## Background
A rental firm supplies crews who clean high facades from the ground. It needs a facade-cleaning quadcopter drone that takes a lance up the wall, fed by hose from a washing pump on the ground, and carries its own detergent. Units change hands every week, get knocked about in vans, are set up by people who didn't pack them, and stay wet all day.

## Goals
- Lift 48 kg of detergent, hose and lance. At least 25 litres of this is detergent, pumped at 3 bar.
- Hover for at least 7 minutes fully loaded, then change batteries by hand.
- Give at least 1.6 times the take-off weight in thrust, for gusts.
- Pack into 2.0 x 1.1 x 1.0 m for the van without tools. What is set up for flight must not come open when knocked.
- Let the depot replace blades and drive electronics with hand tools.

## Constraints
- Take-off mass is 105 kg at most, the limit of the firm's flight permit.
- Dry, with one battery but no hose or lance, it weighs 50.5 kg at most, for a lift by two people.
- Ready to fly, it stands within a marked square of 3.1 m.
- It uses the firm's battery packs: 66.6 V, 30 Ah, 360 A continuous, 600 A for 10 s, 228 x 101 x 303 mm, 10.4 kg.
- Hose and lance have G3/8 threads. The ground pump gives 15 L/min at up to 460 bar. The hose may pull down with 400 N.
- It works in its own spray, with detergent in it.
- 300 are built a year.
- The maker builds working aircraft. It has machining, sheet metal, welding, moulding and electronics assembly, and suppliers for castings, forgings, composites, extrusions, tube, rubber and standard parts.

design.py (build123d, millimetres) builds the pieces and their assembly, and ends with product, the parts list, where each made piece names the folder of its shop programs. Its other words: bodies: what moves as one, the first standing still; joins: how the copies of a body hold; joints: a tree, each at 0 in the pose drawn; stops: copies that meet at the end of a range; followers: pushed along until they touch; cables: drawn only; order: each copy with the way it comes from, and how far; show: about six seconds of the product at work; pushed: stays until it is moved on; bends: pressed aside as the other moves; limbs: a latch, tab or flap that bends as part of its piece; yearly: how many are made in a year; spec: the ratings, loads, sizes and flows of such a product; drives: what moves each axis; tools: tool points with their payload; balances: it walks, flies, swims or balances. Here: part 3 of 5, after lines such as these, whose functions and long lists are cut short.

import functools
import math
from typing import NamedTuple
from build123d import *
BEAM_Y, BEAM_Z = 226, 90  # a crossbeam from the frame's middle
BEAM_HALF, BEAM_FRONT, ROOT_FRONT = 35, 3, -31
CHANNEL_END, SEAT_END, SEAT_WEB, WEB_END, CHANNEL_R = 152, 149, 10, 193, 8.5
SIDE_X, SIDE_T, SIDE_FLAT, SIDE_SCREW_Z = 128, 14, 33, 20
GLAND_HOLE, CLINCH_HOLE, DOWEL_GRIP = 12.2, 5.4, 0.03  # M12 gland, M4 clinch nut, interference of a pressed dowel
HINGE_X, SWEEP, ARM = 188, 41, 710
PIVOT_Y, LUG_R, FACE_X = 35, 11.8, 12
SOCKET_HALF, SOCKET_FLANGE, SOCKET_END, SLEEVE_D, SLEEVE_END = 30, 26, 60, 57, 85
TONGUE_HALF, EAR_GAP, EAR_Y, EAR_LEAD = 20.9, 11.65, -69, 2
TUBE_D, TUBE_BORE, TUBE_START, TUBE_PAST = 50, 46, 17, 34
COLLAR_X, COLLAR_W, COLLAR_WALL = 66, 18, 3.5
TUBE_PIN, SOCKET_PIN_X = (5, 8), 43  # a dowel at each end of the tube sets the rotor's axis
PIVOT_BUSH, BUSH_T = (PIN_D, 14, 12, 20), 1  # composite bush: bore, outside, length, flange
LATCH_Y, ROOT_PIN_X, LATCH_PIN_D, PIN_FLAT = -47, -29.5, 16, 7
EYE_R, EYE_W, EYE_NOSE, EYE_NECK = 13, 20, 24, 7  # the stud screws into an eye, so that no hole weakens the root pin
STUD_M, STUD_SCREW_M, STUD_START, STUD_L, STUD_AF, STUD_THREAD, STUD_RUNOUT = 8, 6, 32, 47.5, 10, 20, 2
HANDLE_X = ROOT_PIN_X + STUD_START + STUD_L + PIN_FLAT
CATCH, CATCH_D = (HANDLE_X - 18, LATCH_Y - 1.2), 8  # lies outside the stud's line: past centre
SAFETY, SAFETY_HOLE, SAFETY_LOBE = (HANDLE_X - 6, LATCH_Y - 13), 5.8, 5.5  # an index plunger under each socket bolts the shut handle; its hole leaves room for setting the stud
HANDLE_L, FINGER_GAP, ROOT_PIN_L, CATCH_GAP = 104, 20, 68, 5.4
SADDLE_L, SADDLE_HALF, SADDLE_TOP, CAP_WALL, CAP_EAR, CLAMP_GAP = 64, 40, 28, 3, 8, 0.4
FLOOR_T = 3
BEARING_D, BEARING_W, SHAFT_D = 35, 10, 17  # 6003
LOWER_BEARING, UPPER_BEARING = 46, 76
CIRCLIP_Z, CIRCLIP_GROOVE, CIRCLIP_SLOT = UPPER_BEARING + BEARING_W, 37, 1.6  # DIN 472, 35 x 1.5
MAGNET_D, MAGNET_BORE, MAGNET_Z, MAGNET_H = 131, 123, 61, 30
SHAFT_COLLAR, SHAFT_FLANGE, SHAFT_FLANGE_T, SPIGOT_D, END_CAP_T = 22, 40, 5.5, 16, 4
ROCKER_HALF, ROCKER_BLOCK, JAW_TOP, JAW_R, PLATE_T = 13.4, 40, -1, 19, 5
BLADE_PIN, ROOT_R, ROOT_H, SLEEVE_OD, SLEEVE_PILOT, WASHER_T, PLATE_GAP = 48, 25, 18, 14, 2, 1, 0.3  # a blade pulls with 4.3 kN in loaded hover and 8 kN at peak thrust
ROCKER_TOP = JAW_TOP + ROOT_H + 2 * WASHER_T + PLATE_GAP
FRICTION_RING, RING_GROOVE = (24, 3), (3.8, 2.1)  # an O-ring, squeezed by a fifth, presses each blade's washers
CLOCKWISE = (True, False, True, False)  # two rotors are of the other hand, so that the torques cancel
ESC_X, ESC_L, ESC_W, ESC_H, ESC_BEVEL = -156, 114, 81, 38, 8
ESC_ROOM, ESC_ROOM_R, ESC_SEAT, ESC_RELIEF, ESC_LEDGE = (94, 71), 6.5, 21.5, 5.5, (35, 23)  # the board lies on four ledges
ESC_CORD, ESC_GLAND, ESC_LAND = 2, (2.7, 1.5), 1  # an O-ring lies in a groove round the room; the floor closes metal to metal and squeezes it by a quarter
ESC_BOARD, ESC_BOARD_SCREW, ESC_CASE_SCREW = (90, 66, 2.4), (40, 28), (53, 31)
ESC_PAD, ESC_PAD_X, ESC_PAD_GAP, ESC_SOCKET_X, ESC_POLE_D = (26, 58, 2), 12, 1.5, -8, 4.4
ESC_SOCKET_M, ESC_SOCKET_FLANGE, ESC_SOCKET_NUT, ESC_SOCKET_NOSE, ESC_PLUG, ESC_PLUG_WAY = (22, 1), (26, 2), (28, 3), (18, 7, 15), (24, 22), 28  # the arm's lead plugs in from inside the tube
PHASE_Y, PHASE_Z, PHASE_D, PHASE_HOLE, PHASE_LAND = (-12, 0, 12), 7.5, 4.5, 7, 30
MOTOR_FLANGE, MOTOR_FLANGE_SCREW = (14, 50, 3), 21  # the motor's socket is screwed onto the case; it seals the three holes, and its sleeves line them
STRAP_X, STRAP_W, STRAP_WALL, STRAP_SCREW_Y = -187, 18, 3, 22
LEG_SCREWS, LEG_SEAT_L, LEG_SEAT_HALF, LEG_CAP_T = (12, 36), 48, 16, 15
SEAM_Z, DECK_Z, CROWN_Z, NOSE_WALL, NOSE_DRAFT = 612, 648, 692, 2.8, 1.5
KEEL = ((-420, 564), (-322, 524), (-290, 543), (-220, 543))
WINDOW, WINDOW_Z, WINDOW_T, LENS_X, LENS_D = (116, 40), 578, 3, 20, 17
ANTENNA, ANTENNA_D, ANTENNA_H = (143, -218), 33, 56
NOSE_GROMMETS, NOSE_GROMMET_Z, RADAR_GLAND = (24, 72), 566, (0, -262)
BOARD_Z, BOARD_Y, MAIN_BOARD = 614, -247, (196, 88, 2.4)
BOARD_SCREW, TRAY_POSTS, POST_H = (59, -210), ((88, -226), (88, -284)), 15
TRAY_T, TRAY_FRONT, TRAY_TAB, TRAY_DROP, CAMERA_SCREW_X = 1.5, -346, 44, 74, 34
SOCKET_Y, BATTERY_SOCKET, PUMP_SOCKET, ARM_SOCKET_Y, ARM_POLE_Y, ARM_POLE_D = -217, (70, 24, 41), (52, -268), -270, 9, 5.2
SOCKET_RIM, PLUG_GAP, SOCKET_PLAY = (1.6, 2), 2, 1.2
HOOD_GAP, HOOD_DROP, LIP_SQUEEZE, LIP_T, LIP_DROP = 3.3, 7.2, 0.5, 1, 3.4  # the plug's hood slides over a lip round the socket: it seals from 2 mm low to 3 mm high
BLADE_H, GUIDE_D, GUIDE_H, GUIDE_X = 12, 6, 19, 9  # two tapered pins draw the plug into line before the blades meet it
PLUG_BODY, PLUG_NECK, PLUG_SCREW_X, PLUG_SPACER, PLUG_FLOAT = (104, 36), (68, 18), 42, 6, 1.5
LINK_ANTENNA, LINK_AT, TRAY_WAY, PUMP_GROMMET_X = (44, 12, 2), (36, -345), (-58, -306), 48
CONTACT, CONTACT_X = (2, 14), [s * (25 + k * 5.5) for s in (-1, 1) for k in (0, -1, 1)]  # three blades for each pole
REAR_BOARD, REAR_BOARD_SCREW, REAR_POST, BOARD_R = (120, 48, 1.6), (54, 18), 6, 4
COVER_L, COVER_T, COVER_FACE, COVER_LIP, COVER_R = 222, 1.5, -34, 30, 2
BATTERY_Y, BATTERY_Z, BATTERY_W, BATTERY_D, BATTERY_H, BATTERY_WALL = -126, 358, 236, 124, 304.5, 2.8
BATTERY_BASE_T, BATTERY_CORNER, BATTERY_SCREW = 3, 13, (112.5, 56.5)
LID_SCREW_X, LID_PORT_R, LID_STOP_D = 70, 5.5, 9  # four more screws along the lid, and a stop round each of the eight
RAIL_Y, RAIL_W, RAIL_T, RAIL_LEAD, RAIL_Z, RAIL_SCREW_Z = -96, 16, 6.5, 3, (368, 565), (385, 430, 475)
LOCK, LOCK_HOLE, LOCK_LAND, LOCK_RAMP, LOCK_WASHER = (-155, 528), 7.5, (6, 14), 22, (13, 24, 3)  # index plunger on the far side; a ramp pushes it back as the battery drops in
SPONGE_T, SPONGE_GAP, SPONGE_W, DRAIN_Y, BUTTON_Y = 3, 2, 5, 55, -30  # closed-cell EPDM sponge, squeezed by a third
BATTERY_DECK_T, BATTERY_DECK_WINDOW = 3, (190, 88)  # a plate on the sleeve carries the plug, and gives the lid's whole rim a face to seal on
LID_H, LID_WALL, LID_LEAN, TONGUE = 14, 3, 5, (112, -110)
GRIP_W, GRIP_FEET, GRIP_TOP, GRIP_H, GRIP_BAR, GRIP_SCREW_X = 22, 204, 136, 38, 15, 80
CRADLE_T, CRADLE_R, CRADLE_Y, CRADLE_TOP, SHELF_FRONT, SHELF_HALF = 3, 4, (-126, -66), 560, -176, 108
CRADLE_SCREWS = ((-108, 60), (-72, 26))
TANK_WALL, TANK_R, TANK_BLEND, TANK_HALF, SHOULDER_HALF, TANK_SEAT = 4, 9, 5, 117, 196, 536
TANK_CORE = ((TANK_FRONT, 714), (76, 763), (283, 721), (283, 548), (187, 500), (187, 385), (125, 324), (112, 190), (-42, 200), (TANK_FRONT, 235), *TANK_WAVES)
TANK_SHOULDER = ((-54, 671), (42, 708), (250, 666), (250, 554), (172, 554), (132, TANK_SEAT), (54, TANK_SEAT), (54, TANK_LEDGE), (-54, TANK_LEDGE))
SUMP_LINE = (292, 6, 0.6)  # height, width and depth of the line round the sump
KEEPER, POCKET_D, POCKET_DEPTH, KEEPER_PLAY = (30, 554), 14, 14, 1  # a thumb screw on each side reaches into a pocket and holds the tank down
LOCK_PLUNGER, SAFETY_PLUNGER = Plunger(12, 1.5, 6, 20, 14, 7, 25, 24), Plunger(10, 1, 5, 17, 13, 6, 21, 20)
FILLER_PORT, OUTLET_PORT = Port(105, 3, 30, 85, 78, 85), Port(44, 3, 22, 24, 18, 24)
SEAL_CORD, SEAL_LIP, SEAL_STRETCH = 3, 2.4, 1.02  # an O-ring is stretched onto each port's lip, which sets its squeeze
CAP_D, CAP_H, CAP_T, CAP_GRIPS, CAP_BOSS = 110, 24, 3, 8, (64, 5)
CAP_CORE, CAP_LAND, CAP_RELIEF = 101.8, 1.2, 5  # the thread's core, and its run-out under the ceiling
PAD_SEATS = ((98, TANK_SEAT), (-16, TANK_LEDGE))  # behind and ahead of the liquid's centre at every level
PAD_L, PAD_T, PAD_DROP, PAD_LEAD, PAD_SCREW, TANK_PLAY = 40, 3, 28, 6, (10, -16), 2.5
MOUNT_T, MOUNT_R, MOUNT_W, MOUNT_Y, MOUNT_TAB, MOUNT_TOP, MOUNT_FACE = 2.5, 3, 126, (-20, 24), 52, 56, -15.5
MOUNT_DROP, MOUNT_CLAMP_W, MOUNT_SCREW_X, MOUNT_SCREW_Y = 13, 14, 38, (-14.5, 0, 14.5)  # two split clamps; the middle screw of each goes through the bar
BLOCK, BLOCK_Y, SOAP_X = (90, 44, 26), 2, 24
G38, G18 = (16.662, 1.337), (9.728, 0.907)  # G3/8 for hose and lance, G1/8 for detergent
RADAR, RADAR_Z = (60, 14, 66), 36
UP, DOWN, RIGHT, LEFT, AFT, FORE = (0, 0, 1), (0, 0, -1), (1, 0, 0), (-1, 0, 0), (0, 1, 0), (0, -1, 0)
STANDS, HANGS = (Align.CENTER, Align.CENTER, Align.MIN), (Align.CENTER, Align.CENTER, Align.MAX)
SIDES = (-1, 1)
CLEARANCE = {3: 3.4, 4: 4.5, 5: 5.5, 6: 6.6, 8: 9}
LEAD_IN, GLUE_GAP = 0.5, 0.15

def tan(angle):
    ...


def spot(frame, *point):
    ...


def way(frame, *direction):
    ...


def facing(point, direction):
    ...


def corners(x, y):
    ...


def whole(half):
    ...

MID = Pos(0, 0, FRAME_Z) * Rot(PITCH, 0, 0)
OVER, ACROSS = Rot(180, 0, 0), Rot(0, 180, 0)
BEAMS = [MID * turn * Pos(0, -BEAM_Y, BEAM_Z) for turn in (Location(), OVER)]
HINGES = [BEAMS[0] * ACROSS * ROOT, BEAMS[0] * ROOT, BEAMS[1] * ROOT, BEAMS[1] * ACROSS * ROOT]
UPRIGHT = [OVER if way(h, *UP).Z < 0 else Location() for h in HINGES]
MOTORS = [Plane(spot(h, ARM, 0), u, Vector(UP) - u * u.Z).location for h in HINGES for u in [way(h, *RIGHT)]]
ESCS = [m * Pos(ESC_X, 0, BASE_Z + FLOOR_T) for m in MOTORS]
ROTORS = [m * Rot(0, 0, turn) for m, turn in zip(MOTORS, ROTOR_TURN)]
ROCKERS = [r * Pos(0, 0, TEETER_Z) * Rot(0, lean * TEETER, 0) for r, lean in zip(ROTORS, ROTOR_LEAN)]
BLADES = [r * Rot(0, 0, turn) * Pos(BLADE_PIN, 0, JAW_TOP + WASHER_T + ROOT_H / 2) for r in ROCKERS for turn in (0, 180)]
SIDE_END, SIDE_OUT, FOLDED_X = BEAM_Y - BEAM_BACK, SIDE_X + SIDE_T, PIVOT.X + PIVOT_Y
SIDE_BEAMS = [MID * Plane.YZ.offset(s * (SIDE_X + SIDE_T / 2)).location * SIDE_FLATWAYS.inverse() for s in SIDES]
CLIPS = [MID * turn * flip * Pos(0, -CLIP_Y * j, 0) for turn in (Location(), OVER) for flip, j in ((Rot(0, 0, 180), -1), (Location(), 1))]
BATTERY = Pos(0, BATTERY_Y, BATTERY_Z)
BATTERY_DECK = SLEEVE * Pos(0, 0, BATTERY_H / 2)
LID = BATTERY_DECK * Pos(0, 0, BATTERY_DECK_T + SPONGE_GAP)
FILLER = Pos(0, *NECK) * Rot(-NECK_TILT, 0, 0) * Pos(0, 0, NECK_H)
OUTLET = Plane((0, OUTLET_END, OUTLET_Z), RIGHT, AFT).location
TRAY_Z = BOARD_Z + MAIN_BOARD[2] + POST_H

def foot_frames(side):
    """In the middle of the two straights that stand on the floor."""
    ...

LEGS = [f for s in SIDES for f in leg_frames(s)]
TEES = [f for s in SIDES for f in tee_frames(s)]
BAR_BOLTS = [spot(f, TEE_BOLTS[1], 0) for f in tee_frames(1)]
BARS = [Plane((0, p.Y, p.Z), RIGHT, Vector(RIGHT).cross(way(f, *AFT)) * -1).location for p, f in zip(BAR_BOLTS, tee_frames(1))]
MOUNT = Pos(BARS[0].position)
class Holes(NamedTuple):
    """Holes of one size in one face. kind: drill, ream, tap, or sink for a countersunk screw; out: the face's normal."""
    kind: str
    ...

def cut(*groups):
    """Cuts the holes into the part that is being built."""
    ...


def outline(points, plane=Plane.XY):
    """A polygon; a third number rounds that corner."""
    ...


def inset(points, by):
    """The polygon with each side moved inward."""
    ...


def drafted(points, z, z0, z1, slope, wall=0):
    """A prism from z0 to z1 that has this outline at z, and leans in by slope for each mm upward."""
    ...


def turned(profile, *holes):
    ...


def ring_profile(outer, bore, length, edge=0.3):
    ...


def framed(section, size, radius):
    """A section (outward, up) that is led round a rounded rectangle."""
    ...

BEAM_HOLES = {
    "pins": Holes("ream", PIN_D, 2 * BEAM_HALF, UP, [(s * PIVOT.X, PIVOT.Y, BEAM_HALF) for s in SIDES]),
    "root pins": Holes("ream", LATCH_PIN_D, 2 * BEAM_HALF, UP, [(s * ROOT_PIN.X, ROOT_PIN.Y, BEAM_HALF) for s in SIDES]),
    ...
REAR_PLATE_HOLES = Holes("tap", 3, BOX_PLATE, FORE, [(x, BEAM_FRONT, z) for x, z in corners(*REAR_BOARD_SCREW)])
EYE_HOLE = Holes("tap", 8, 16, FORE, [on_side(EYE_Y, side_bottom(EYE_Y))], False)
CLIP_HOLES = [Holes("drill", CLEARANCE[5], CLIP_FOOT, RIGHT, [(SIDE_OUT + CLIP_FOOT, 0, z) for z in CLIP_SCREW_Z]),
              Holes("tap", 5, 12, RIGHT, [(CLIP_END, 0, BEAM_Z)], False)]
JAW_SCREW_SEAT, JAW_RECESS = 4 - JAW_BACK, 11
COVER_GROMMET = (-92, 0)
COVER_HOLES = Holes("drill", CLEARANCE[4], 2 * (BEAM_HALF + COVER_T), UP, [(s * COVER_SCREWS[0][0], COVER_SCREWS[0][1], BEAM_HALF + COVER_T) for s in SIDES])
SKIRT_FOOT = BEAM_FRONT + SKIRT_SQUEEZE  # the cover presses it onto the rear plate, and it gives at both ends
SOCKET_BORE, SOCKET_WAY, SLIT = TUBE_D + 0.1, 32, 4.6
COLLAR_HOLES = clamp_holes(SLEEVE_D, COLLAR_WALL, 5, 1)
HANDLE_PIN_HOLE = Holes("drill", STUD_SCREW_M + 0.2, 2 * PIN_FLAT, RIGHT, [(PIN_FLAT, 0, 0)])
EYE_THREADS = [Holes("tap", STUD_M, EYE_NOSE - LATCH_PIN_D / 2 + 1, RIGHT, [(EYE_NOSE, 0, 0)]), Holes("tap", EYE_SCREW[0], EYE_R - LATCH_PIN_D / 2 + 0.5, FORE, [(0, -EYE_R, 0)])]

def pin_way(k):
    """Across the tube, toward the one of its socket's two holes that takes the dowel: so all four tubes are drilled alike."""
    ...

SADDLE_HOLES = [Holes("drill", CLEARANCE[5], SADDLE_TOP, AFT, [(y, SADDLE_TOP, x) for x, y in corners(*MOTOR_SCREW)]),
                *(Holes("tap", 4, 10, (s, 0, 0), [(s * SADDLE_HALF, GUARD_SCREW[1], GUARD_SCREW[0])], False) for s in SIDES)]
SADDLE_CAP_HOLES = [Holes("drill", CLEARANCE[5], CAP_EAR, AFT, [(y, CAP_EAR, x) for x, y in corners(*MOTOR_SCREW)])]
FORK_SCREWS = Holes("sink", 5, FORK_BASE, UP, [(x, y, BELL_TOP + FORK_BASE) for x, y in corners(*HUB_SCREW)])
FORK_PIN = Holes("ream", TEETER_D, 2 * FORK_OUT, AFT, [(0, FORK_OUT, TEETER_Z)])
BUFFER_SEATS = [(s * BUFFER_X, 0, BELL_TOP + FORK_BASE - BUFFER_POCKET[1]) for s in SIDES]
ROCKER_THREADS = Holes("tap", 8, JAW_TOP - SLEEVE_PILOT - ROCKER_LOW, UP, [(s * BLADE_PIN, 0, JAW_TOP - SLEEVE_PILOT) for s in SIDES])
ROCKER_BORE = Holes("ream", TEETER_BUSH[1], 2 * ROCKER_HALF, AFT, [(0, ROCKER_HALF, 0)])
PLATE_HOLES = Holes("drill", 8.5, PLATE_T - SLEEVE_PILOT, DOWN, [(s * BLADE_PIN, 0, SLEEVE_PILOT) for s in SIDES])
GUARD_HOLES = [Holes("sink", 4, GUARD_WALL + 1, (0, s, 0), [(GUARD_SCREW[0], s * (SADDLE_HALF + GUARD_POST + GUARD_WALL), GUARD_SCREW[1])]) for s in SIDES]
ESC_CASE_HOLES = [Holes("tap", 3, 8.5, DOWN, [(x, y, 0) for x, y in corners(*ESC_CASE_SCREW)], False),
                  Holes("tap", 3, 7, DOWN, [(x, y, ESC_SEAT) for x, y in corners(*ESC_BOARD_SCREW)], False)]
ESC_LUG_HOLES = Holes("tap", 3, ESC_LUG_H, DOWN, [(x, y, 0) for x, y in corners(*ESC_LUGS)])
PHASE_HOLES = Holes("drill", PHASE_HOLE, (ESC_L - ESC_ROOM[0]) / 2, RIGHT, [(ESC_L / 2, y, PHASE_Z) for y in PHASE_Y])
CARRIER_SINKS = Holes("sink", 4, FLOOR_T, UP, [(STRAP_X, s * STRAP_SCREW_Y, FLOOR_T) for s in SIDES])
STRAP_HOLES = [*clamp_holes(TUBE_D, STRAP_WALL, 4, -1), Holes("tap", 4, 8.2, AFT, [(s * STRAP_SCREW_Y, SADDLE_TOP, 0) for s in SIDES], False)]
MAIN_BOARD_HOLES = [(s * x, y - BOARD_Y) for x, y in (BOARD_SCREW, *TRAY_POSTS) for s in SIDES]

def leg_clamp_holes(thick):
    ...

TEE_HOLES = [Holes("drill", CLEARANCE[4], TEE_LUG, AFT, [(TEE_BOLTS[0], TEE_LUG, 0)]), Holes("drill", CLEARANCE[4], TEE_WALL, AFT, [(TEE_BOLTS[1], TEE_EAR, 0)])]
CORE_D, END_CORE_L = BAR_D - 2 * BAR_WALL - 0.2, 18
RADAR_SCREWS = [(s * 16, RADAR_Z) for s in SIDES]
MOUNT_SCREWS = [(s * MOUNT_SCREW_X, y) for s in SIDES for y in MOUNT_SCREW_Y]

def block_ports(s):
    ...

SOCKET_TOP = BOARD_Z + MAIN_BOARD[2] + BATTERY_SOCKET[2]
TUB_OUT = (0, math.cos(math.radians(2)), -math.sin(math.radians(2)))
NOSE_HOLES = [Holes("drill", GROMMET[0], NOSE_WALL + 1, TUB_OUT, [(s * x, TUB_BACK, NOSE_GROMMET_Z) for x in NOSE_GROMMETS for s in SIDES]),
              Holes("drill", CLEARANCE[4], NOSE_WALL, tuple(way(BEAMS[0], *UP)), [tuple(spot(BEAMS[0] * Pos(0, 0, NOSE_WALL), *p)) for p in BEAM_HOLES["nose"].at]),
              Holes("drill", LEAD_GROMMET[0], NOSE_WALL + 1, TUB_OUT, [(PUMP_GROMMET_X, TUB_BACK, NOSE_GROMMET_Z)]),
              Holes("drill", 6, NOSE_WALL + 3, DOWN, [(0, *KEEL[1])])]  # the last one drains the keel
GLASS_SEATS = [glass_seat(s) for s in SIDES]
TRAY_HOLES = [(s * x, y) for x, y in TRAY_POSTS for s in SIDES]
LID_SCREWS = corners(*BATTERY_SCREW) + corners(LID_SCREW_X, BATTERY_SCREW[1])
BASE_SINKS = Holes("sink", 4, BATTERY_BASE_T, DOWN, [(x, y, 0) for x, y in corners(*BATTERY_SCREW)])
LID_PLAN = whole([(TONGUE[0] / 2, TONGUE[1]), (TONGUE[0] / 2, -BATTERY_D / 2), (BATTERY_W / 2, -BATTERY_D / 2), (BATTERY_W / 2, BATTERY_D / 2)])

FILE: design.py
def make_plug_gasket():  # seals the deck's window from below
    with BuildPart() as gasket:
        with BuildSketch():
            RectangleRounded(*PLUG_BODY, 5)
            RectangleRounded(*PLUG_NECK, 3, mode=Mode.SUBTRACT)
            with Locations(*[(s * PLUG_SCREW_X, 0) for s in SIDES]):
                Circle(PLUG_SPACER / 2, mode=Mode.SUBTRACT)
        extrude(amount=SPONGE_T)
    return gasket.part


def make_lid_gasket():  # runs under the lid's whole rim, and inside of each screw
    notch = LID_STOP_D + 0.4
    reach = BATTERY_D - 2 * BATTERY_SCREW[1] + notch
    with BuildPart() as gasket:
        with BuildSketch():
            with Locations(*LID_SCREWS):
                Circle(notch / 2 + SPONGE_W)
            add(outline(LID_PLAN) - outline(inset(LID_PLAN, SPONGE_W)))
            add(outline(LID_PLAN), mode=Mode.INTERSECT)
            for x, width in ((LID_SCREW_X, notch), (BATTERY_W / 2, reach)):
                with Locations(*corners(x, BATTERY_D / 2)):
                    RectangleRounded(width, reach, notch / 2 - 0.1, mode=Mode.SUBTRACT)
        extrude(amount=SPONGE_T)
    return gasket.part


def lid_body(wall=0):
    seats = corners(BATTERY_SCREW[0] + 3, BATTERY_SCREW[1] + 3) + corners(LID_SCREW_X, BATTERY_SCREW[1] + 3)
    with BuildPart() as body:
        add(drafted(LID_PLAN, 0, -bool(wall), LID_H - wall, LID_LEAN / LID_H, wall * 1.06))
        with Locations(*[(x, y, LID_WALL - wall * 2) for x, y in seats]):  # a seat for each screw
            Cone(9 + wall, 10 + wall, LID_H + wall * 2, align=STANDS, mode=Mode.SUBTRACT)
    return body.part


def lid_room():
    with BuildPart() as room:
        add(lid_body(LID_WALL))
        for y in (-14, 14):  # ribs under the handle
            extrude(outline([(y - 1.1, LID_H), (y - 0.85, 2), (y + 0.85, 2), (y + 1.1, LID_H)], Plane.YZ), BATTERY_W / 2, both=True, mode=Mode.SUBTRACT)
        ceiling = LID_H - LID_WALL
        for points, z, d in ((LID_SCREWS, 0, CLEARANCE[4]), ([(s * GRIP_SCREW_X, 0) for s in SIDES], ceiling, CLEARANCE[6]), ([(0, BUTTON_Y)], ceiling, GLAND_HOLE)):
            with Locations(*[(x, y, z - 1) for x, y in points]):
                Cylinder(d / 2, LID_WALL + 2, align=STANDS)
    return room.part


def make_battery_lid():
    with BuildPart() as lid:
        add(lid_body())
        add(lid_room(), mode=Mode.SUBTRACT)
        with BuildSketch():  # the stops, which set the gasket's squeeze
            with Locations(*LID_SCREWS):
                Circle(LID_STOP_D / 2)
                Circle(CLEARANCE[4] / 2, mode=Mode.SUBTRACT)
        extrude(amount=-SPONGE_GAP)
    return lid.part


GRIP_HOLES = Holes("tap", 6, 11, DOWN, [(s * GRIP_SCREW_X, 0, 0) for s in SIDES], False)
GRIP_BEVEL = 3


def make_battery_handle():
    half = [(GRIP_TOP / 2 - 14, GRIP_H - GRIP_BAR, 8), (GRIP_TOP / 2 - 2, 0, 4), (GRIP_FEET / 2 + 4, 0, 4), (GRIP_TOP / 2 + 4, GRIP_H, 14)]
    with BuildPart() as handle:
        extrude(outline(half + [(-x, z, r) for x, z, r in half[::-1]], Plane.XZ), GRIP_W / 2, both=True)
        chamfer(handle.edges().group_by(Axis.Y)[0] + handle.edges().group_by(Axis.Y)[-1], GRIP_BEVEL)
        cut(GRIP_HOLES)
    return handle.part


CRADLE_IN = SIDE_X - CRADLE_T
CRADLE_BOLTS = [tuple(spot(MID, 0, *p))[1:] for p in CRADLE_SCREWS]
CRADLE_HOLES = [Holes("drill", CLEARANCE[5], CRADLE_T, (-s, 0, 0), [(s * CRADLE_IN, y, z) for y, z in CRADLE_BOLTS]) for s in SIDES]
CRADLE_NUTS = [Holes("drill", CLINCH_HOLE, CRADLE_T, (s, 0, 0), [(s * SIDE_X, RAIL_Y, z) for z in RAIL_SCREW_Z]) for s in SIDES]
SHELF_WINDOW = (170, 56)


def make_battery_cradle():
    with BuildPart() as cradle:
        for grow, mode in ((CRADLE_T, Mode.ADD), (0, Mode.SUBTRACT)):
            x, z, r = CRADLE_IN + grow, BATTERY_Z - grow, CRADLE_R + grow
            extrude(outline([(-x, CRADLE_TOP), (-x, z, r), (x, z, r), (x, CRADLE_TOP)], Plane.XZ.offset(-CRADLE_Y[0])), CRADLE_Y[0] - CRADLE_Y[1], mode=mode)
        extrude(outline([(x, y, 8 * (y == SHELF_FRONT)) for x, y in whole([(SHELF_HALF - 20, SHELF_FRONT), (SHELF_HALF, CRADLE_Y[0])])], Plane.XY.offset(BATTERY_Z)), -CRADLE_T)
        with BuildSketch(Plane.XY.offset(BATTERY_Z)):
            with Locations((0, BATTERY_Y)):
                RectangleRounded(*SHELF_WINDOW, 12)
        extrude(amount=-CRADLE_T, mode=Mode.SUBTRACT)
        cut(*CRADLE_HOLES, *CRADLE_NUTS)
    return cradle.part


RAIL_HOLES = Holes("sink", 4, RAIL_T, UP, [(z - RAIL_Z[0], 0, RAIL_T) for z in RAIL_SCREW_Z])


def make_battery_rail():
    length, h = RAIL_Z[1] - RAIL_Z[0], RAIL_W / 2
    with BuildPart() as rail:
        extrude(outline([(0, -h, 2), (length - 14, -h), (length, 4 - h, 2), (length, h - 4, 2), (length - 14, h), (0, h, 2)]), RAIL_T)
        extrude(outline([(length, RAIL_T), (length - RAIL_LEAD, RAIL_T), (length, RAIL_T - RAIL_LEAD)], Plane.XZ), h, both=True, mode=Mode.SUBTRACT)
        cut(RAIL_HOLES)
    return rail.part


# ---------------------------------------------------------------- tank
PORTS = ((FILLER, FILLER_PORT), (OUTLET, OUTLET_PORT))


@functools.cache
def tank_blank():
    with BuildPart() as body:
        for points, half in ((TANK_CORE, TANK_HALF), (TANK_SHOULDER, SHOULDER_HALF)):
            with BuildPart():
                slab = extrude(outline([(*p, 22) for p in points], Plane.YZ), half, both=True)
                fillet(slab.edges().group_by(Axis.X)[0] + slab.edges().group_by(Axis.X)[-1], TANK_R)
        for frame, port in PORTS:
            r, top = port.d / 2 + 3, -port.length
            with Locations(frame):
                add(turned([(0, top - 30), (r, top - 30), (r, top, 6), (0, top)]))
        offset(amount=TANK_BLEND)  # out and back in: rounds the hollow edges
        offset(amount=-TANK_BLEND)
    return body.part


def tank_pockets(wall=0):
    """The thumb screws lie just over their floors."""
    z = KEEPER[1] + POCKET_D / 2 - 4 - KEEPER_PLAY
    r, depth = POCKET_D / 2 + wall, POCKET_DEPTH + wall
    return [facing((s * TANK_HALF, KEEPER[0], z), (s, 0, 0)) * turned([(0, -depth), (r - depth * tan(2), -depth, 2 + wall), (r, 1), (0, 1)]) for s in SIDES]


def tank_waist(z, depth):
    waist = tank_blank().intersect(Plane.XY.offset(z)).faces()[0]
    return scale(waist, 1 - depth / TANK_HALF, about=waist.center()).faces()[0].outer_wire()


def tank_body():
    z, width, depth = SUMP_LINE
    inside = Solid.make_loft([tank_waist(z - width, -depth), tank_waist(z, depth), tank_waist(z + width, -depth)], ruled=True)
    with BuildPart() as groove:
        with Locations((0, 0, z)):
            Box(3 * TANK_HALF, 4 * TANK_HALF, 1.5 * width)
        add(inside, mode=Mode.SUBTRACT)
    with BuildPart() as body:
        add(tank_blank())
        add([groove.part, *tank_pockets()], mode=Mode.SUBTRACT)
    return body.part


def tank_room():
    with BuildPart() as room:
        add(tank_blank())
        offset(amount=-TANK_WALL)
        add(tank_pockets(TANK_WALL), mode=Mode.SUBTRACT)
    return room.part


TANK_HOLES = [Holes("drill", port.pilot, TANK_WALL, tuple(way(f, *UP)), [tuple(spot(f, 0, 0, -port.length))]) for f, port in PORTS]


def make_tank():
    with BuildPart() as tank:
        add(tank_body())
        add(tank_room(), mode=Mode.SUBTRACT)
        cut(*TANK_HOLES)
    return tank.part


def port_profile(port):
    r, foot, pilot, lip = port.d / 2, -port.length, port.pilot / 2 - 0.05, round(port.seal * SEAL_STRETCH, 1) / 2
    return [(port.bore / 2, 0), (lip, 0), (lip, -SEAL_LIP), (r - 2, -SEAL_LIP), (r, -SEAL_LIP - 2), (r, foot),
            (pilot, foot), (pilot, foot - TANK_WALL + LEAD_IN), (pilot - LEAD_IN, foot - TANK_WALL), (port.bore / 2, foot - TANK_WALL)]


def make_filler_neck():
    return turned(port_profile(FILLER_PORT))


def make_outlet_spigot():
    return turned(port_profile(OUTLET_PORT))


def cap_boss(wall=0):
    r, foot = CAP_BOSS[0] / 2 - wall, CAP_H - wall
    return turned([(0, foot - 1), (r, foot - 1), (r - 2, foot + CAP_BOSS[1], 1.5), (0, foot + CAP_BOSS[1])])


def cap_body():
    with BuildPart() as cap:
        Cone(CAP_D / 2, CAP_D / 2 - 0.6, CAP_H, align=STANDS)
        fillet(cap.edges().group_by(Axis.Z)[-1], 3)
        for k in range(CAP_GRIPS * 3):  # grip ribs, in threes
            fin = [(CAP_D / 2 - 2, 0), (CAP_D / 2 + 7, 0), (CAP_D / 2 + 6.5, CAP_H / 2), (CAP_D / 2 - 2, CAP_H - 1)]
            frame = Rot(0, 0, 360 / CAP_GRIPS * (k // 3) + 8 * (k % 3))
            add(Solid.make_loft([Wire.make_polygon([spot(frame, x, s * (1.6 - z * tan(1)), z) for x, z in fin]) for s in SIDES], ruled=True))
        add(cap_boss())
        Cylinder(1.2, 2 * CAP_H, align=STANDS, mode=Mode.SUBTRACT)  # breather
    return cap.part


def make_tank_cap():
    ceiling = CAP_H - CAP_T
    with BuildPart() as cap:
        add(cap_body())
        Cylinder(FILLER_PORT.d / 2, ceiling - CAP_LAND, align=STANDS, mode=Mode.SUBTRACT)
        Cylinder(CAP_CORE / 2, ceiling, align=STANDS, mode=Mode.SUBTRACT)
        add(cap_boss(CAP_T), mode=Mode.SUBTRACT)
    return cap.part


PAD_IN = SIDE_X - TANK_HALF - TANK_PLAY
PAD_HOLES = Holes("sink", 4, PAD_IN, LEFT, [(-PAD_IN, s * PAD_SCREW[0], PAD_SCREW[1]) for s in SIDES])

def make_tank_pad():
    with BuildPart() as pad:
        extrude(outline([(SIDE_T, 0), (SIDE_T, -PAD_T), (0, -PAD_T), (0, -PAD_DROP), (-PAD_IN, -PAD_DROP), (-PAD_IN, -PAD_LEAD), (PAD_LEAD - PAD_IN, 0)], Plane.XZ), PAD_L / 2, both=True)
        cut(PAD_HOLES)
    return pad.part


# ---------------------------------------------------------------- bought parts
def make_screw(standard, m, length):
    key = {"ISO4762": {3: 2.5, 4: 3, 5: 4, 6: 5, 8: 6}}.get(standard, {3: 2, 4: 2.5, 5: 3, 6: 4, 8: 5})[m]
    tip = [(0, -length), (0.4 * m, -length), (m / 2, 0.1 * m - length)]
    if standard == "ISO4762":
        r = {3: 5.5, 4: 7, 5: 8.5, 6: 10, 8: 13}[m] / 2
        head, top = [(m / 2, 0), (r, 0), (r, 0.9 * m), (r - 0.1 * m, m)], m
    elif standard == "ISO7380":
        r, top = {3: 5.7, 4: 7.6, 5: 9.5, 6: 10.5, 8: 14}[m] / 2, 0.55 * m
        head = [(m / 2, 0), (r, 0), (r, 0.15 * top), (0.8 * r, 0.68 * top), (0.45 * r, top)]
    else:
        head, top = [(m / 2, -0.62 * m), (1.12 * m, 0)], 0
    with BuildPart() as screw:
        add(turned(tip + head + [(0, top)]))
        with BuildSketch(Plane.XY.offset(top)):
            RegularPolygon(key / 2, 6, major_radius=False)
        extrude(amount=-0.4 * m, mode=Mode.SUBTRACT)
    return screw.part


def make_tapping_screw(d, length):
    with BuildPart() as screw:
        add(turned([(0, -length), (0.4, -length), (d / 2, 0.8 * d - length), (d / 2, 0), (0.95 * d, 0), (0.95 * d, 0.48 * d), (0.65 * d, 0.8 * d), (0, 0.8 * d)]))
        with Locations((0, 0, 0.8 * d)), PolarLocations(0, 2, angular_range=180):
            Box(d, 0.8, d, mode=Mode.SUBTRACT)
    return screw.part


def make_washer(bore, outer, thick):
    return turned([(bore / 2, 0), (outer / 2, 0), (outer / 2, thick), (bore / 2, thick)])


def make_insert():
    return turned([(1.5, -6), (2, -6), (2, 0), (1.5, 0)])


def make_dowel(d, length):
    return turned(ring_profile(d, 0, length, 0.1 * d))


def make_hexagon(m, flats, length, stud=0):
    """A nut, or with a stud a male-female standoff."""
    with BuildPart() as part:
        with BuildSketch():
            RegularPolygon(flats / 2, 6, major_radius=False)
        extrude(amount=length)
        with Locations((0, 0, length)):
            Cylinder(m / 2, standoff_depth(m, length) if stud else length, align=HANGS, mode=Mode.SUBTRACT)
        if stud:
            Cylinder(m / 2, stud, align=HANGS)
    return part.part


def standoff_depth(m, length):
    return min(2 * m, length - 1.5)


def make_clinch_nut():
    return turned([(2, -0.9), (CLINCH_HOLE / 2, -0.9), (CLINCH_HOLE / 2, 0), (3.95, 0), (3.95, 2), (2, 2)])


def make_bush(bore, outer, length, flange):
    r, t = outer / 2, BUSH_T
    return turned([(bore / 2, t - length), (r - 0.2, t - length), (r, t + 0.6 - length), (r, 0), (flange / 2, 0), (flange / 2, t), (bore / 2, t, 0.8)])


def make_o_ring(bore, cord):
    with BuildPart() as ring:
        Torus((bore + cord) / 2, cord / 2)
    return ring.part


def make_circlip():
    with BuildPart() as clip:
        with BuildSketch():
            Circle(CIRCLIP_GROOVE / 2)
            with Locations((0, -0.7)):
                Circle(CIRCLIP_GROOVE / 2 - 2.8, mode=Mode.SUBTRACT)
            with Locations(*[(s * 6, -14.4) for s in SIDES]):
                Circle(2.8)
                Circle(1.25, mode=Mode.SUBTRACT)
            Rectangle(6.8, CIRCLIP_GROOVE, align=(Align.CENTER, Align.MAX), mode=Mode.SUBTRACT)
        extrude(amount=1.5)
    return clip.part


def make_grommet(hole, bore, flange, panel):
    r, lip, back = hole / 2, flange / 2, -panel - 2
    return turned([(bore / 2, back, 0.4), (lip, back, 0.8), (lip, -panel, 0.8), (r, -panel), (r, 0), (lip, 0, 0.8), (lip, 2, 0.8), (bore / 2, 2, 0.4)])


def make_gland():
    with BuildPart() as gland:
        add(make_hexagon(7, 15, 3.5))
        add(turned([(3.5, -8), (6, -8), (6, 5.5), (8.4, 5.5), (8.4, 16), (8, 17), (6, 22), (3.5, 22)]))
    return gland.part


def make_set_screw(m, length):
    with BuildPart() as screw:
        add(turned([(0, -length), (0.38 * m, -length), (m / 2, 0.12 * m - length), (m / 2, 0), (0, 0)]))
        with BuildSketch():
            RegularPolygon(m / 4, 6, major_radius=False)
        extrude(amount=-0.4 * m, mode=Mode.SUBTRACT)
    return screw.part


def make_esc_ring():
    with BuildSketch() as cord:
        with Locations((ESC_LAND + ESC_GLAND[0] / 2, ESC_GLAND[1] / 2)):
            Circle(ESC_CORD / 2)
    return framed(cord.sketch, ESC_ROOM, ESC_ROOM_R)


def make_eye_bolt():
    with BuildPart() as bolt:
        add(turned([(0, -13), (3.2, -13), (4, -12.2), (4, 0), (10, 0), (10, 3), (7, 6), (0, 6)]))
        with Locations(Pos(0, 0, 18) * Rot(90, 0, 0)):
            Torus(14, 4)
    return bolt.part


def make_thumb_screw():
    return turned([(0, -35), (3.2, -35), (4, -34.2), (4, 0), (8, 0), (8, 12), (15, 12, 0.8), (15, 18, 0.8), (0, 18)])


def make_button():
    return turned([(0, -10), (6, -10), (6, 0), (7.5, 0), (7.5, 0.6), (6.5, 1.5), (4.5, 1.5), (4.5, 1), (0, 1)])


def make_plunger_body(size):
    r, bore, edge = size.d / 2, size.pin / 2 + 0.03, 0.6 * size.pitch
    with BuildPart() as body:
        add(make_hexagon(2 * bore, size.flats, size.hexagon))
        add(turned([(bore, -size.thread), (r - edge, -size.thread), (r, edge - size.thread), (r, 0), (bore, 0)]))
    return body.part


def make_plunger_pin(size):
    r, tip, low, knob, h = size.pin / 2, -size.thread - size.pin, size.hexagon + 0.3, size.knob / 2, size.knob_h
    return turned([(0, tip), (r - 0.5, tip), (r, tip + 0.5), (r, low), (0.62 * knob, low), (0.62 * knob, low + 0.36 * h, 4),
                   (knob, low + 0.57 * h, 2), (knob, low + 0.78 * h, 2), (knob / 2, low + h, 6), (0, low + h)])


def make_box(size, radius=3, *holes):
    with BuildPart() as box:
        with BuildSketch():
            RectangleRounded(*size[:2], radius)
        extrude(amount=size[2])
        cut(*holes)
    return box.part


def blind(m, depth, out, points):
    return Holes("drill", m, depth, out, points, False)


CAMERA_THREADS = blind(3, 8, DOWN, [(s * CAMERA_SCREW_X, 0, 0) for s in SIDES])
RADAR_THREADS = blind(4, 9, DOWN, [(x, 0, 0) for x, z in RADAR_SCREWS])
PLUG_H, PLUG_SHOULDER = LID.position.Z + LID_H - LID_WALL - PLUG_FLOAT - SOCKET_TOP, BATTERY_DECK.position.Z - SPONGE_GAP - SOCKET_TOP
PLUG_THREADS = blind(4, 11, UP, [(s * PLUG_SCREW_X, 0, PLUG_SHOULDER) for s in SIDES])
ARM_SOCKET, ARM_PLUG, MOTOR_SOCKET, MOTOR_PLUG = (16, 34, 10), (16, 34, 12), (14, 34, 14), (14, 34, 12)
CONTROLLER, RECEIVER, POWER_MODULE = (70, 48, 20), (30, 44, 13), (30, 44, 14)


def make_camera():
    with BuildPart() as camera:
        add(make_box((84, 34, 20), 6, CAMERA_THREADS))
        with Locations(*[(s * LENS_X, 0, 20) for s in SIDES]):  # lens and lamp
            add(turned([(0, 0), (9.5, 0), (9.5, 18), (8, 18), (8, 16), (0, 18)]))
    return camera.part


def make_antenna():
    r = ANTENNA_D / 2
    return turned([(2, -11), (6, -11), (6, 0), (20, 0), (20, 3, 1), (r, 5), (r - 0.8, ANTENNA_H, 3), (0, ANTENNA_H), (0, -4), (2, -4)])


def make_battery_socket():  # the aircraft's half has the blades, which are dead without the battery
    top, r, w = BATTERY_SOCKET[2], GUIDE_D / 2, CONTACT[0] / 2
    with BuildPart() as socket:
        add(make_box(BATTERY_SOCKET))
        for x in CONTACT_X:
            extrude(outline([(x + u, top + z) for u, z in whole([(w, 0), (w, BLADE_H - 1.5), (0.3, BLADE_H)])], Plane.XZ), CONTACT[1] / 2, both=True)
        with Locations(*[(s * GUIDE_X, 0, top) for s in SIDES]):
            add(turned([(0, 0), (r, 0), (r, GUIDE_H - 6), (1, GUIDE_H), (0, GUIDE_H)]))
    return socket.part


def make_battery_plug():  # its live contacts lie deep in slots that no finger enters
    hood = [size + 2 * HOOD_GAP for size in BATTERY_SOCKET[:2]]
    with BuildPart() as plug:
        with Locations((0, 0, -HOOD_DROP)):
            add([make_box((*PLUG_BODY, PLUG_SHOULDER + HOOD_DROP), 5), make_box((*PLUG_NECK, PLUG_H + HOOD_DROP))])
            add(make_box((*hood, PLUG_GAP + HOOD_DROP), 3 + HOOD_GAP), mode=Mode.SUBTRACT)
        chamfer(plug.faces().sort_by(Axis.Z)[0].inner_wires()[0].edges(), 0.8)
        with Locations(*[(x, 0, PLUG_GAP) for x in CONTACT_X]):
            Box(CONTACT[0] + 0.4, CONTACT[1] + 0.6, BLADE_H, align=STANDS, mode=Mode.SUBTRACT)
        with Locations(*[(s * GUIDE_X, 0, PLUG_GAP) for s in SIDES]):
            Cylinder(GUIDE_D / 2 + 0.1, GUIDE_H, align=STANDS, mode=Mode.SUBTRACT)
            Cone(GUIDE_D / 2 + 1.2, 0, 8, align=STANDS, mode=Mode.SUBTRACT)
        cut(PLUG_THREADS)
    return plug.part


def make_arm_connector(size, keyed):
    """Half of a power plug; the cut corners let it mate one way only."""
    w, d, h = size[0] / 2, size[1] / 2, size[2]
    plan = whole([(w, -d), (w, d - 4), (w - 4, d)])
    with BuildPart() as half:
        extrude(outline(plan), h)
        extrude(outline(inset(plan, 1.5 + 0.05 * (keyed > 0)), Plane.XY.offset(0 if keyed > 0 else h)), -7, mode=Mode.ADD if keyed > 0 else Mode.SUBTRACT)
    return half.part


MOTOR_FLANGE_HOLES = Holes("drill", CLEARANCE[3], MOTOR_FLANGE[2], UP, [(0, s * MOTOR_FLANGE_SCREW, MOTOR_FLANGE[2]) for s in SIDES])


def make_motor_socket():
    with BuildPart() as socket:
        add([make_arm_connector(MOTOR_SOCKET, -1), make_box(MOTOR_FLANGE, 3, MOTOR_FLANGE_HOLES)])
        with BuildSketch():
            with Locations(*[(0, y) for y in PHASE_Y]):
                Circle(PHASE_HOLE / 2 - 0.2)
                Circle(PHASE_D / 2 + 0.1, mode=Mode.SUBTRACT)
        extrude(amount=-PHASE_HOLES.depth)
    return socket.part


def make_esc_socket():  # its stem stands on the board, and its flange seals on the inside of the floor
    (flange, rim), (nose, start, end), r = ESC_SOCKET_FLANGE, ESC_SOCKET_NOSE, ESC_SOCKET_M[0] / 2
    with BuildPart() as socket:
        add(turned([(0, -end), (nose / 2 - LEAD_IN, -end), (nose / 2, LEAD_IN - end), (nose / 2, -start), (r, -start), (r, 0), (flange / 2, 0), (flange / 2, rim), (0, rim)]))
        with Locations((-2.5, 0)):
            add(make_box((16, 14, ESC_SEAT - ESC_BOARD[2]), 2))
    return socket.part


def make_esc_plug():
    (d, length), (nose, start, end) = ESC_PLUG, ESC_SOCKET_NOSE
    return turned([(0, -length), (d / 2 - 3, -length), (d / 2, 6 - length), (d / 2, 0), (nose / 2, 0), (nose / 2, start - end - LEAD_IN), (0, start - end - LEAD_IN)])


PACK, PACK_CORNER, PACK_POLE, PACK_POLE_X = (228, 101, 303), 6, (36, 20, 15), 30  # 7 litres


def make_pack():
    w, d, c = PACK[0] / 2, PACK[1] / 2, PACK_CORNER
    with BuildPart() as pack:
        extrude(outline(whole([(w - c, -d), (w, c - d), (w, d - c), (w - c, d)])), PACK[2])
        with Locations(*[(s * PACK_POLE_X, BUTTON_Y, PACK[2]) for s in SIDES]):  # terminals and management plugs
            Box(*PACK_POLE, align=STANDS)
    return pack.part


PUMP_PORT, PUMP_MOTOR = (38, 0, 13), (-100, 0, 19)  # the motor lies across, so that tank and pump lift out together


def make_pump():
    with BuildPart() as pump:
        add(turned([(OUTLET_PORT.d / 2, -15), (28, -15), (28, 3), (32, 4), (32, 22, 2), (27, 24), (27, 39, 3), (0, 39), (0, 20), (OUTLET_PORT.bore / 2, 20), (OUTLET_PORT.bore / 2, 0), (OUTLET_PORT.d / 2, 0)]))
        with Locations(facing(PUMP_MOTOR, RIGHT)):
            Cylinder(18, -PUMP_MOTOR[0] - 14, align=STANDS)
        with Locations(facing(PUMP_PORT, RIGHT)):
            Cylinder(9, 12, align=HANGS)
            Cylinder(G18[0] / 2, 9, align=HANGS, mode=Mode.SUBTRACT)
            Cylinder(3, 30, align=HANGS, mode=Mode.SUBTRACT)
    return pump.part


def barb_profile(z):
    return [(4, z), *(p for k in range(3) for p in ((4, z + 5 + 5.5 * k), (4.5, z + 5 + 5.5 * k))), (3.9, z + 22), (3, z + 22)]


def make_flow_meter():
    return turned([(3, -7), (G18[0] / 2, -7), (G18[0] / 2, 0), (15, 0, 2), (15, 44, 2), *barb_profile(44)])


VALVE_L = 22


def make_drip_valve():  # keeps the tank from draining through the lance while the pump stands
    with BuildPart() as valve:
        add(make_hexagon(6, 14, VALVE_L))
        add(turned([(3, -7), (G18[0] / 2, -7), (G18[0] / 2, 0), (4, 0), *barb_profile(VALVE_L)]))
    return valve.part


# ---------------------------------------------------------------- places
ARMS = range(4)
ARM_NAMES = ("front right", "front left", "rear left", "rear right")
HERE, FLIP, HALF_TURN = Location(), (Location(), OVER), Rot(0, 0, 180)
ALONG = Plane((0, 0, 0), AFT, RIGHT).location  # lays an extruded section on the arm


def at(frames, *places):
    """Each of the places in each of the frames."""
    return [f * (p if isinstance(p, Location) else Pos(*p)) for f in frames for p in places]


def mouths(*groups, lift=0):
    """Where a screw's head or a grommet lies on each of the holes."""
    return [facing(p, h.out) * Pos(0, 0, lift) for h in groups for p in h.at]


def frontward(x, y, z):
    return Plane((x, y, z), RIGHT, FORE).location


PIVOTS = [h * Pos(0, PIVOT_Y) * up for h, up in zip(HINGES, UPRIGHT)]
ROOT_PINS, HANDLES = at(HINGES, (ROOT_PIN_X, LATCH_Y)), at(HINGES, (HANDLE_X, LATCH_Y))
SAFETIES = [h * Pos(*SAFETY) * up * OVER * Pos(0, 0, EAR_GAP + SAFETY_PLUNGER.thread) for h, up in zip(HINGES, UPRIGHT)]
COLLARS = [h * up * Pos(COLLAR_X + COLLAR_W / 2, 0) * ALONG for h, up in zip(HINGES, UPRIGHT)]
SADDLES, SADDLE_CAPS = at(MOTORS, ALONG), at(MOTORS, OVER * ALONG)
STRAPS, CARRIERS = at(MOTORS, Pos(STRAP_X, 0) * ALONG), at(MOTORS, (0, 0, SADDLE_TOP))
ESC_BOARDS, PLATES = at(ESCS, Pos(0, 0, ESC_SEAT) * OVER), at(ROCKERS, (0, 0, ROCKER_TOP))
TEETER_PINS, BEARING_SEATS = at(ROTORS, *mouths(FORK_PIN)), ((0, 0, LOWER_BEARING), (0, 0, UPPER_BEARING))
JAWS, LEG_CLAMPS, TEE_HALVES = at(CLIPS, (FOLDED_X, 0, BEAM_Z)), at(LEGS, (0, 0, LEG_SEAT_L / 2)), at(TEES, *FLIP)
PUMP_BOARD, MAIN_BOARD_AT, TRAY = BEAMS[1] * frontward(0, BEAM_FRONT - REAR_POST, 0), Pos(0, BOARD_Y, BOARD_Z), Pos(0, 0, TRAY_Z)
ARM_SOCKETS = [Pos(s * x, ARM_SOCKET_Y, BOARD_Z) * ACROSS for s, x in zip((-1, 1, 1, -1), (NOSE_GROMMETS[0],) * 2 + (NOSE_GROMMETS[1],) * 2)]
BLOCK_AT, RADAR_AT = MOUNT * Pos(0, BLOCK_Y, -MOUNT_DROP - MOUNT_T), MOUNT * frontward(0, MOUNT_FACE, RADAR_Z)
CAMERA_AT, ANTENNAS = frontward(0, TRAY_FRONT, WINDOW_Z), [Pos(s * ANTENNA[0], ANTENNA[1], DECK_Z) for s in SIDES]
RAILS = [Plane((s * CRADLE_IN, RAIL_Y, RAIL_Z[0]), UP, (-s, 0, 0)).location for s in SIDES]
PADS = [turn * Pos(SIDE_X, s * y, z) for turn, s in ((HALF_TURN, -1), (HERE, 1)) for y, z in PAD_SEATS]
LANCE_CLAMPS = at([MOUNT], *[Pos(s * MOUNT_SCREW_X, 0) * flip * ALONG for flip in FLIP for s in SIDES])
MOTOR_SOCKETS, ESC_SOCKETS = at(ESCS, Plane((ESC_L / 2, 0, PHASE_Z), UP, RIGHT).location), at(ESCS, (ESC_SOCKET_X, 0))
ESC_PLUG_Z = -ESC_SOCKET_NOSE[1] - LEAD_IN
KEEL_SLOPE = math.degrees(math.atan2(KEEL[1][1] - KEEL[0][1], KEEL[1][0] - KEEL[0][0]))
LINK_ANTENNAS = [Pos(s * LINK_AT[0], LINK_AT[1], KEEL[1][1] + (LINK_AT[1] - KEEL[1][0]) * tan(KEEL_SLOPE)) * Rot(KEEL_SLOPE, 0, 0) * Pos(0, 0, NOSE_WALL + GLUE_GAP) for s in SIDES]
SKIRT_AT, BUTTON_AT = BEAMS[1] * frontward(0, SKIRT_FOOT, 0), LID * Pos(0, BUTTON_Y, LID_H)
LOCK_AT, GRIP_AT, PLUG_AT = facing((SIDE_OUT + LOCK_WASHER[2], *LOCK), RIGHT), LID * Pos(0, 0, LID_H), Pos(0, SOCKET_Y, SOCKET_TOP)
METER_AT, VALVE_AT = OUTLET * facing(PUMP_PORT, RIGHT), BLOCK_AT * mouths(block_ports(1)[1])[0]
M5_WASHER, SEALING_WASHER, LARGE_WASHER, PTFE_WASHER = (5.3, 10, 1), (6.4, 16, 2), (6.4, 18, 1.6), (SLEEVE_OD + 0.2, 2 * JAW_R, WASHER_T)
DOWEL, CATCH_PIN, INNER_RING, OUTER_RING = (6, 20), (CATCH_D, 16), (SHAFT_D, 22.8, BEARING_W), (23.3, BEARING_D, BEARING_W)
SPACER, PLUG_WASHER, LINER = (4.2, PLUG_SPACER, SPONGE_GAP + BATTERY_DECK_T), (4.3, 14, 1.5), (27, SOCKET_WAY + 0.4, 10)

SCREWS = {  # standard, thread, length, places
    "Side screw": ("ISO4762", 8, 30, at(BEAMS, *mouths(BEAM_HOLES["side screws"]))),
    "Clip screw": ("ISO4762", 5, 20, at(CLIPS, *mouths(CLIP_HOLES[0]))),
    "Jaw screw": ("ISO7380", 5, 16, at(JAWS, facing((JAW_SCREW_SEAT + M5_WASHER[2], 0, 0), RIGHT))),
    "Cover screw": ("ISO7380", 4, 6, at(BEAMS[1:], *mouths(COVER_HOLES, COVER_HOLES.far))),
    "Pump board screw": ("ISO7380", 3, 5, at([PUMP_BOARD], *[(x, y, REAR_BOARD[2]) for x, y in corners(*REAR_BOARD_SCREW)])),
    "Cradle screw": ("ISO7380", 5, 16, mouths(*CRADLE_HOLES)),
    "Rail screw": ("ISO10642", 4, 12, at(RAILS, *mouths(RAIL_HOLES))),
    "Pad screw": ("ISO10642", 4, 20, at(PADS, *mouths(PAD_HOLES))),
    "Leg screw": ("ISO4762", 6, 50, at(LEG_CLAMPS, *mouths(leg_clamp_holes(LEG_CAP_T)))),
    "Tee screw": ("ISO4762", 4, 16, at(TEES, *mouths(TEE_HOLES[0]))),
    "Crossbar screw": ("ISO4762", 4, 35, at(TEES, *mouths(TEE_HOLES[1]))),
    "Block screw": ("ISO4762", 5, 35, at([MOUNT], *[(x, y, MOUNT_DROP) for x, y in MOUNT_SCREWS])),
    "Radar screw": ("ISO7380", 4, 10, at([RADAR_AT], *mouths(RADAR_THREADS, lift=MOUNT_T))),
    "Pivot screw": ("ISO4762", 6, 12, at(PIVOTS, OVER * Pos(0, 0, BEAM_HALF + LARGE_WASHER[2]))),
    "Stud screw": ("ISO4762", STUD_SCREW_M, 25, at(HANDLES, *mouths(HANDLE_PIN_HOLE))),
    "Collar screw": ("ISO4762", 5, 16, at(COLLARS, *mouths(COLLAR_HOLES[0]))),
    "Strap screw": ("ISO4762", 4, 16, at(STRAPS, *mouths(STRAP_HOLES[0]))),
    "Carrier screw": ("ISO10642", 4, 10, at(CARRIERS, *mouths(CARRIER_SINKS))),
    "Floor screw": ("ISO4762", 3, 10, at(ESCS, *mouths(ESC_LUG_HOLES, lift=FLOOR_T))),
    "Motor socket screw": ("ISO4762", 3, 8, at(MOTOR_SOCKETS, *mouths(MOTOR_FLANGE_HOLES))),
    "Motor screw": ("ISO4762", 5, 45, at(SADDLE_CAPS, *mouths(*SADDLE_CAP_HOLES))),
    "ESC board screw": ("ISO7380", 3, 8, at(ESCS, *mouths(ESC_CASE_HOLES[1], lift=ESC_BOARD[2]))),
    "ESC case screw": ("ISO4762", 3, 12, at(ESCS, *mouths(ESC_CASE_HOLES[0], lift=2 * FLOOR_T))),
    "Guard screw": ("ISO10642", 4, 10, at(MOTORS, *mouths(*GUARD_HOLES))),
    "Shaft screw": ("ISO4762", 8, 20, at(ROTORS, Pos(0, 0, LOWER_BEARING - END_CAP_T) * OVER)),
    "Fork screw": ("ISO10642", 5, 16, at(ROTORS, *mouths(FORK_SCREWS))),
    "Teeter screw": ("ISO7380", 5, 10, at(ROTORS, *mouths(FORK_PIN.far, lift=M5_WASHER[2]))),
    "Blade bolt": ("ISO7380", 8, 35, at(PLATES, *mouths(PLATE_HOLES.far))),
    "Nose screw": ("ISO7380", 4, 8, mouths(NOSE_HOLES[1])),
    "Main board screw": ("ISO7380", 3, 8, [Pos(s * BOARD_SCREW[0], BOARD_SCREW[1], BOARD_Z + MAIN_BOARD[2]) for s in SIDES]),
    "Tray screw": ("ISO7380", 3, 6, at([TRAY], *[(x, y, TRAY_T) for x, y in TRAY_HOLES])),
    "Camera screw": ("ISO7380", 3, 8, at([CAMERA_AT], *mouths(CAMERA_THREADS, lift=TRAY_T))),
    "Base screw": ("ISO10642", 4, 12, at([BATTERY], *mouths(BASE_SINKS))),
    "Lid screw": ("ISO7380", 4, 16, at([LID], *[(x, y, LID_WALL) for x, y in LID_SCREWS])),
    "Handle screw": ("ISO4762", 6, 12, at([GRIP_AT], *mouths(GRIP_HOLES, lift=LID_WALL + SEALING_WASHER[2]))),
    "Plug screw": ("ISO7380", 4, 16, at([PLUG_AT], *mouths(PLUG_THREADS, lift=SPACER[2] + PLUG_WASHER[2]))),
}

AT = {
    "Crossbeam": BEAMS,
    "Front plate": BEAMS[:1],
    "Rear plate": BEAMS[1:],
    "Side beam": SIDE_BEAMS,
    "Frame dowel": at(BEAMS, *mouths(BEAM_HOLES["dowels"], lift=-SEAT_WEB)),
    "Hose eye": at(SIDE_BEAMS, Plane(EYE_HOLE.at[0], RIGHT, FORE).location),
    "Trunk grommet": at(BEAMS, *mouths(BEAM_HOLES["trunk"])),
    "Clip bracket": CLIPS,
    "Clip jaw": JAWS,
    "Jaw washer": at(JAWS, facing((JAW_SCREW_SEAT, 0, 0), RIGHT)),
    "Rear cover": BEAMS[1:],
    "Cover grommet": at(BEAMS[1:], frontward(COVER_GROMMET[0], COVER_FACE - COVER_T, COVER_GROMMET[1])),
    "Board standoff": at(BEAMS[1:], *mouths(REAR_PLATE_HOLES)),
    "Pump board": [PUMP_BOARD],
    "Board skirt": [SKIRT_AT],
    "Battery cradle": [HERE],
    "Rail nut": mouths(*CRADLE_NUTS),
    "Battery rail": RAILS,
    "Lock washer": [facing((SIDE_OUT, *LOCK), RIGHT)],
    "Lock body": [LOCK_AT],
    "Lock pin": [LOCK_AT],
    "Tank pad": PADS,
    "Tank screw": [facing((s * SIDE_OUT, *KEEPER), (s, 0, 0)) for s in SIDES],
    "Right skid": [HERE],
    "Left skid": [HERE],
    "Foot sleeve": [f for s in SIDES for f in foot_frames(s)],
    "Leg seat": at(LEG_CLAMPS, HALF_TURN),
    "Leg cap": LEG_CLAMPS,
    "Tee half": TEE_HALVES,
    "Tee nut": at(TEES, *[OVER * m for m in mouths(*TEE_HOLES)]),
    "Front crossbar": BARS[:1],
    "Rear crossbar": BARS[1:],
    "End core": [bar * Plane((s * (p.X - END_CORE_L / 2), 0, 0), AFT, (s, 0, 0)).location for bar, p in zip(BARS, BAR_BOLTS) for s in SIDES],
    "Lance clamp": LANCE_CLAMPS,
    "Lance bracket": [MOUNT],
    "Lance block": [BLOCK_AT],
    "Drip valve": [VALVE_AT],
    "Radar": [RADAR_AT],
    "Arm socket": HINGES,
    "Cable liner": at(HINGES, facing((TUBE_START, 0, 0), LEFT)),
    "Pivot bush": at(PIVOTS, *at(FLIP, (0, 0, TONGUE_HALF))),
    "Pivot pin": at(PIVOTS, (0, 0, BEAM_HALF)),
    "Pivot washer": at(PIVOTS, OVER * Pos(0, 0, BEAM_HALF)),
    "Catch pin": at(HINGES, *[Pos(*CATCH) * f * Pos(0, 0, CATCH_GAP) for f in FLIP]),
    "Safety body": SAFETIES,
    "Safety pin": SAFETIES,
    "Safety nut": at(SAFETIES, (0, 0, TONGUE_HALF - EAR_GAP - SAFETY_PLUNGER.thread)),
    "Root pin": ROOT_PINS,
    "Latch eye": ROOT_PINS,
    "Eye screw": at(ROOT_PINS, *mouths(EYE_THREADS[1])),
    "Latch sleeve": at(ROOT_PINS, *at(FLIP, (0, 0, EYE_W / 2))),
    "Latch stud": at(ROOT_PINS, Pos(STUD_START, 0) * ALONG),
    "Stud nut": at(ROOT_PINS, Pos(EYE_NOSE, 0) * ALONG),
    "Handle pin": HANDLES,
    "Latch handle": HANDLES,
    "Arm tube": MOTORS,

    "Socket pin": [m * Pos(SOCKET_PIN_X - ARM, 0) * facing(pin_way(k) * (SOCKET_HALF - TUBE_PIN[1]), pin_way(k)) for k, m in enumerate(MOTORS)],
    "Arm collar": COLLARS,
    "ESC strap": STRAPS,
    "Motor saddle": SADDLES,
    "Saddle pin": at(MOTORS, (0, 0, SADDLE_TOP - TUBE_PIN[1])),
    "Saddle cap": SADDLE_CAPS,
    "ESC carrier": CARRIERS,
    "ESC floor": at(ESCS, (0, 0, -FLOOR_T)),
    "ESC socket": ESC_SOCKETS,
    "ESC socket nut": at(ESC_SOCKETS, OVER * Pos(0, 0, FLOOR_T)),
    "ESC plug": at(ESC_SOCKETS, (0, 0, ESC_PLUG_Z)),
    "ESC ring": ESCS,
    "ESC case": ESCS,
    "Thermal pad": at(ESCS, (ESC_PAD_X, 0, ESC_SEAT)),
    "ESC board": ESC_BOARDS,
    "Motor socket": MOTOR_SOCKETS,
    "Motor plug": at(MOTOR_SOCKETS, (0, 0, MOTOR_SOCKET[2])),
    "Guard standoff": at(SADDLES, *mouths(*SADDLE_HOLES[1:])),
    "Motor guard": MOTORS,
    "Motor base": MOTORS,
    "Stator core": MOTORS,
    "Stator winding": MOTORS,
    "Bearing outer ring": at(MOTORS, *BEARING_SEATS),
    "Bearing inner ring": at(ROTORS, *BEARING_SEATS),
    "Outer spacer": at(MOTORS, (0, 0, LOWER_BEARING + BEARING_W)),
    "Inner spacer": at(ROTORS, (0, 0, LOWER_BEARING + BEARING_W)),
    "Circlip": at(MOTORS, (0, 0, CIRCLIP_Z)),
    "Rotor shaft": ROTORS,
    "Shaft cap": at(ROTORS, (0, 0, LOWER_BEARING - END_CAP_T)),
    "Motor bell": ROTORS,
    "Magnet ring": at(ROTORS, (0, 0, MAGNET_Z)),
    "Hub fork": ROTORS,
    "Teeter buffer": at(ROTORS, *BUFFER_SEATS),
    "Teeter pin": TEETER_PINS,
    "Teeter washer": at(ROTORS, *mouths(FORK_PIN.far)),
    "Hub rocker": ROCKERS,
    "Teeter bush": at(ROCKERS, *mouths(ROCKER_BORE, ROCKER_BORE.far)),
    "Blade sleeve": at(ROCKERS, *ROCKER_THREADS.at),
    "Blade washer": at(BLADES, (0, 0, -ROOT_H / 2 - WASHER_T), (0, 0, ROOT_H / 2)),
    "Friction ring": at(BLADES, (0, 0, ROOT_H / 2 + WASHER_T + (PLATE_GAP + RING_GROOVE[1]) / 2)),
    "Hub plate": PLATES,
    "Blade bush": BLADES,
    **{f"{hand} {piece}": [b for k, b in enumerate(BLADES) if CLOCKWISE[k // 2] == (hand == "CW")] for hand in ("CW", "CCW") for piece in ("blade", "spar")},
    "Nose bottom": [HERE],
    "Nose insert": at([MAIN_BOARD_AT], *MAIN_BOARD_HOLES),
    "Nose grommet": [Plane(p, (-math.copysign(1, p[0]), 0, 0), TUB_OUT).location for p in NOSE_HOLES[0].at],
    "Pump grommet": mouths(NOSE_HOLES[2]),
    "Link antenna": LINK_ANTENNAS,
    "Radar gland": [Pos(*RADAR_GLAND, KEEL[-1][1] + NOSE_WALL)],
    "Gland nut": [Pos(*RADAR_GLAND, KEEL[-1][1]) * OVER],
    "Camera bezel": [HERE],
    "Cover glass": GLASS_SEATS,
    "Main board": [MAIN_BOARD_AT],
    "Battery socket": [Pos(0, SOCKET_Y, BOARD_Z + MAIN_BOARD[2])],
    "Arm power socket": ARM_SOCKETS,
    "Arm power plug": at(ARM_SOCKETS, (0, 0, ARM_SOCKET[2])),
    "Tray standoff": [Pos(x, y, TRAY_Z - POST_H) for x, y in TRAY_HOLES],
    "Avionics tray": [TRAY],
    "Tray grommet": [TRAY * Pos(*TRAY_WAY, TRAY_T)],
    "Flight controller": at([TRAY], (0, -296, TRAY_T)),
    "Receiver": at([TRAY], (-58, -272, TRAY_T)),
    "Power module": at([TRAY], (58, -272, TRAY_T)),
    "Camera": [CAMERA_AT],
    "Seam cord": [HERE],
    "Nose top": [HERE],
    "Socket seal": [PLUG_AT],
    "Antenna": ANTENNAS,
    "Antenna nut": at(ANTENNAS, OVER * Pos(0, 0, NOSE_WALL)),
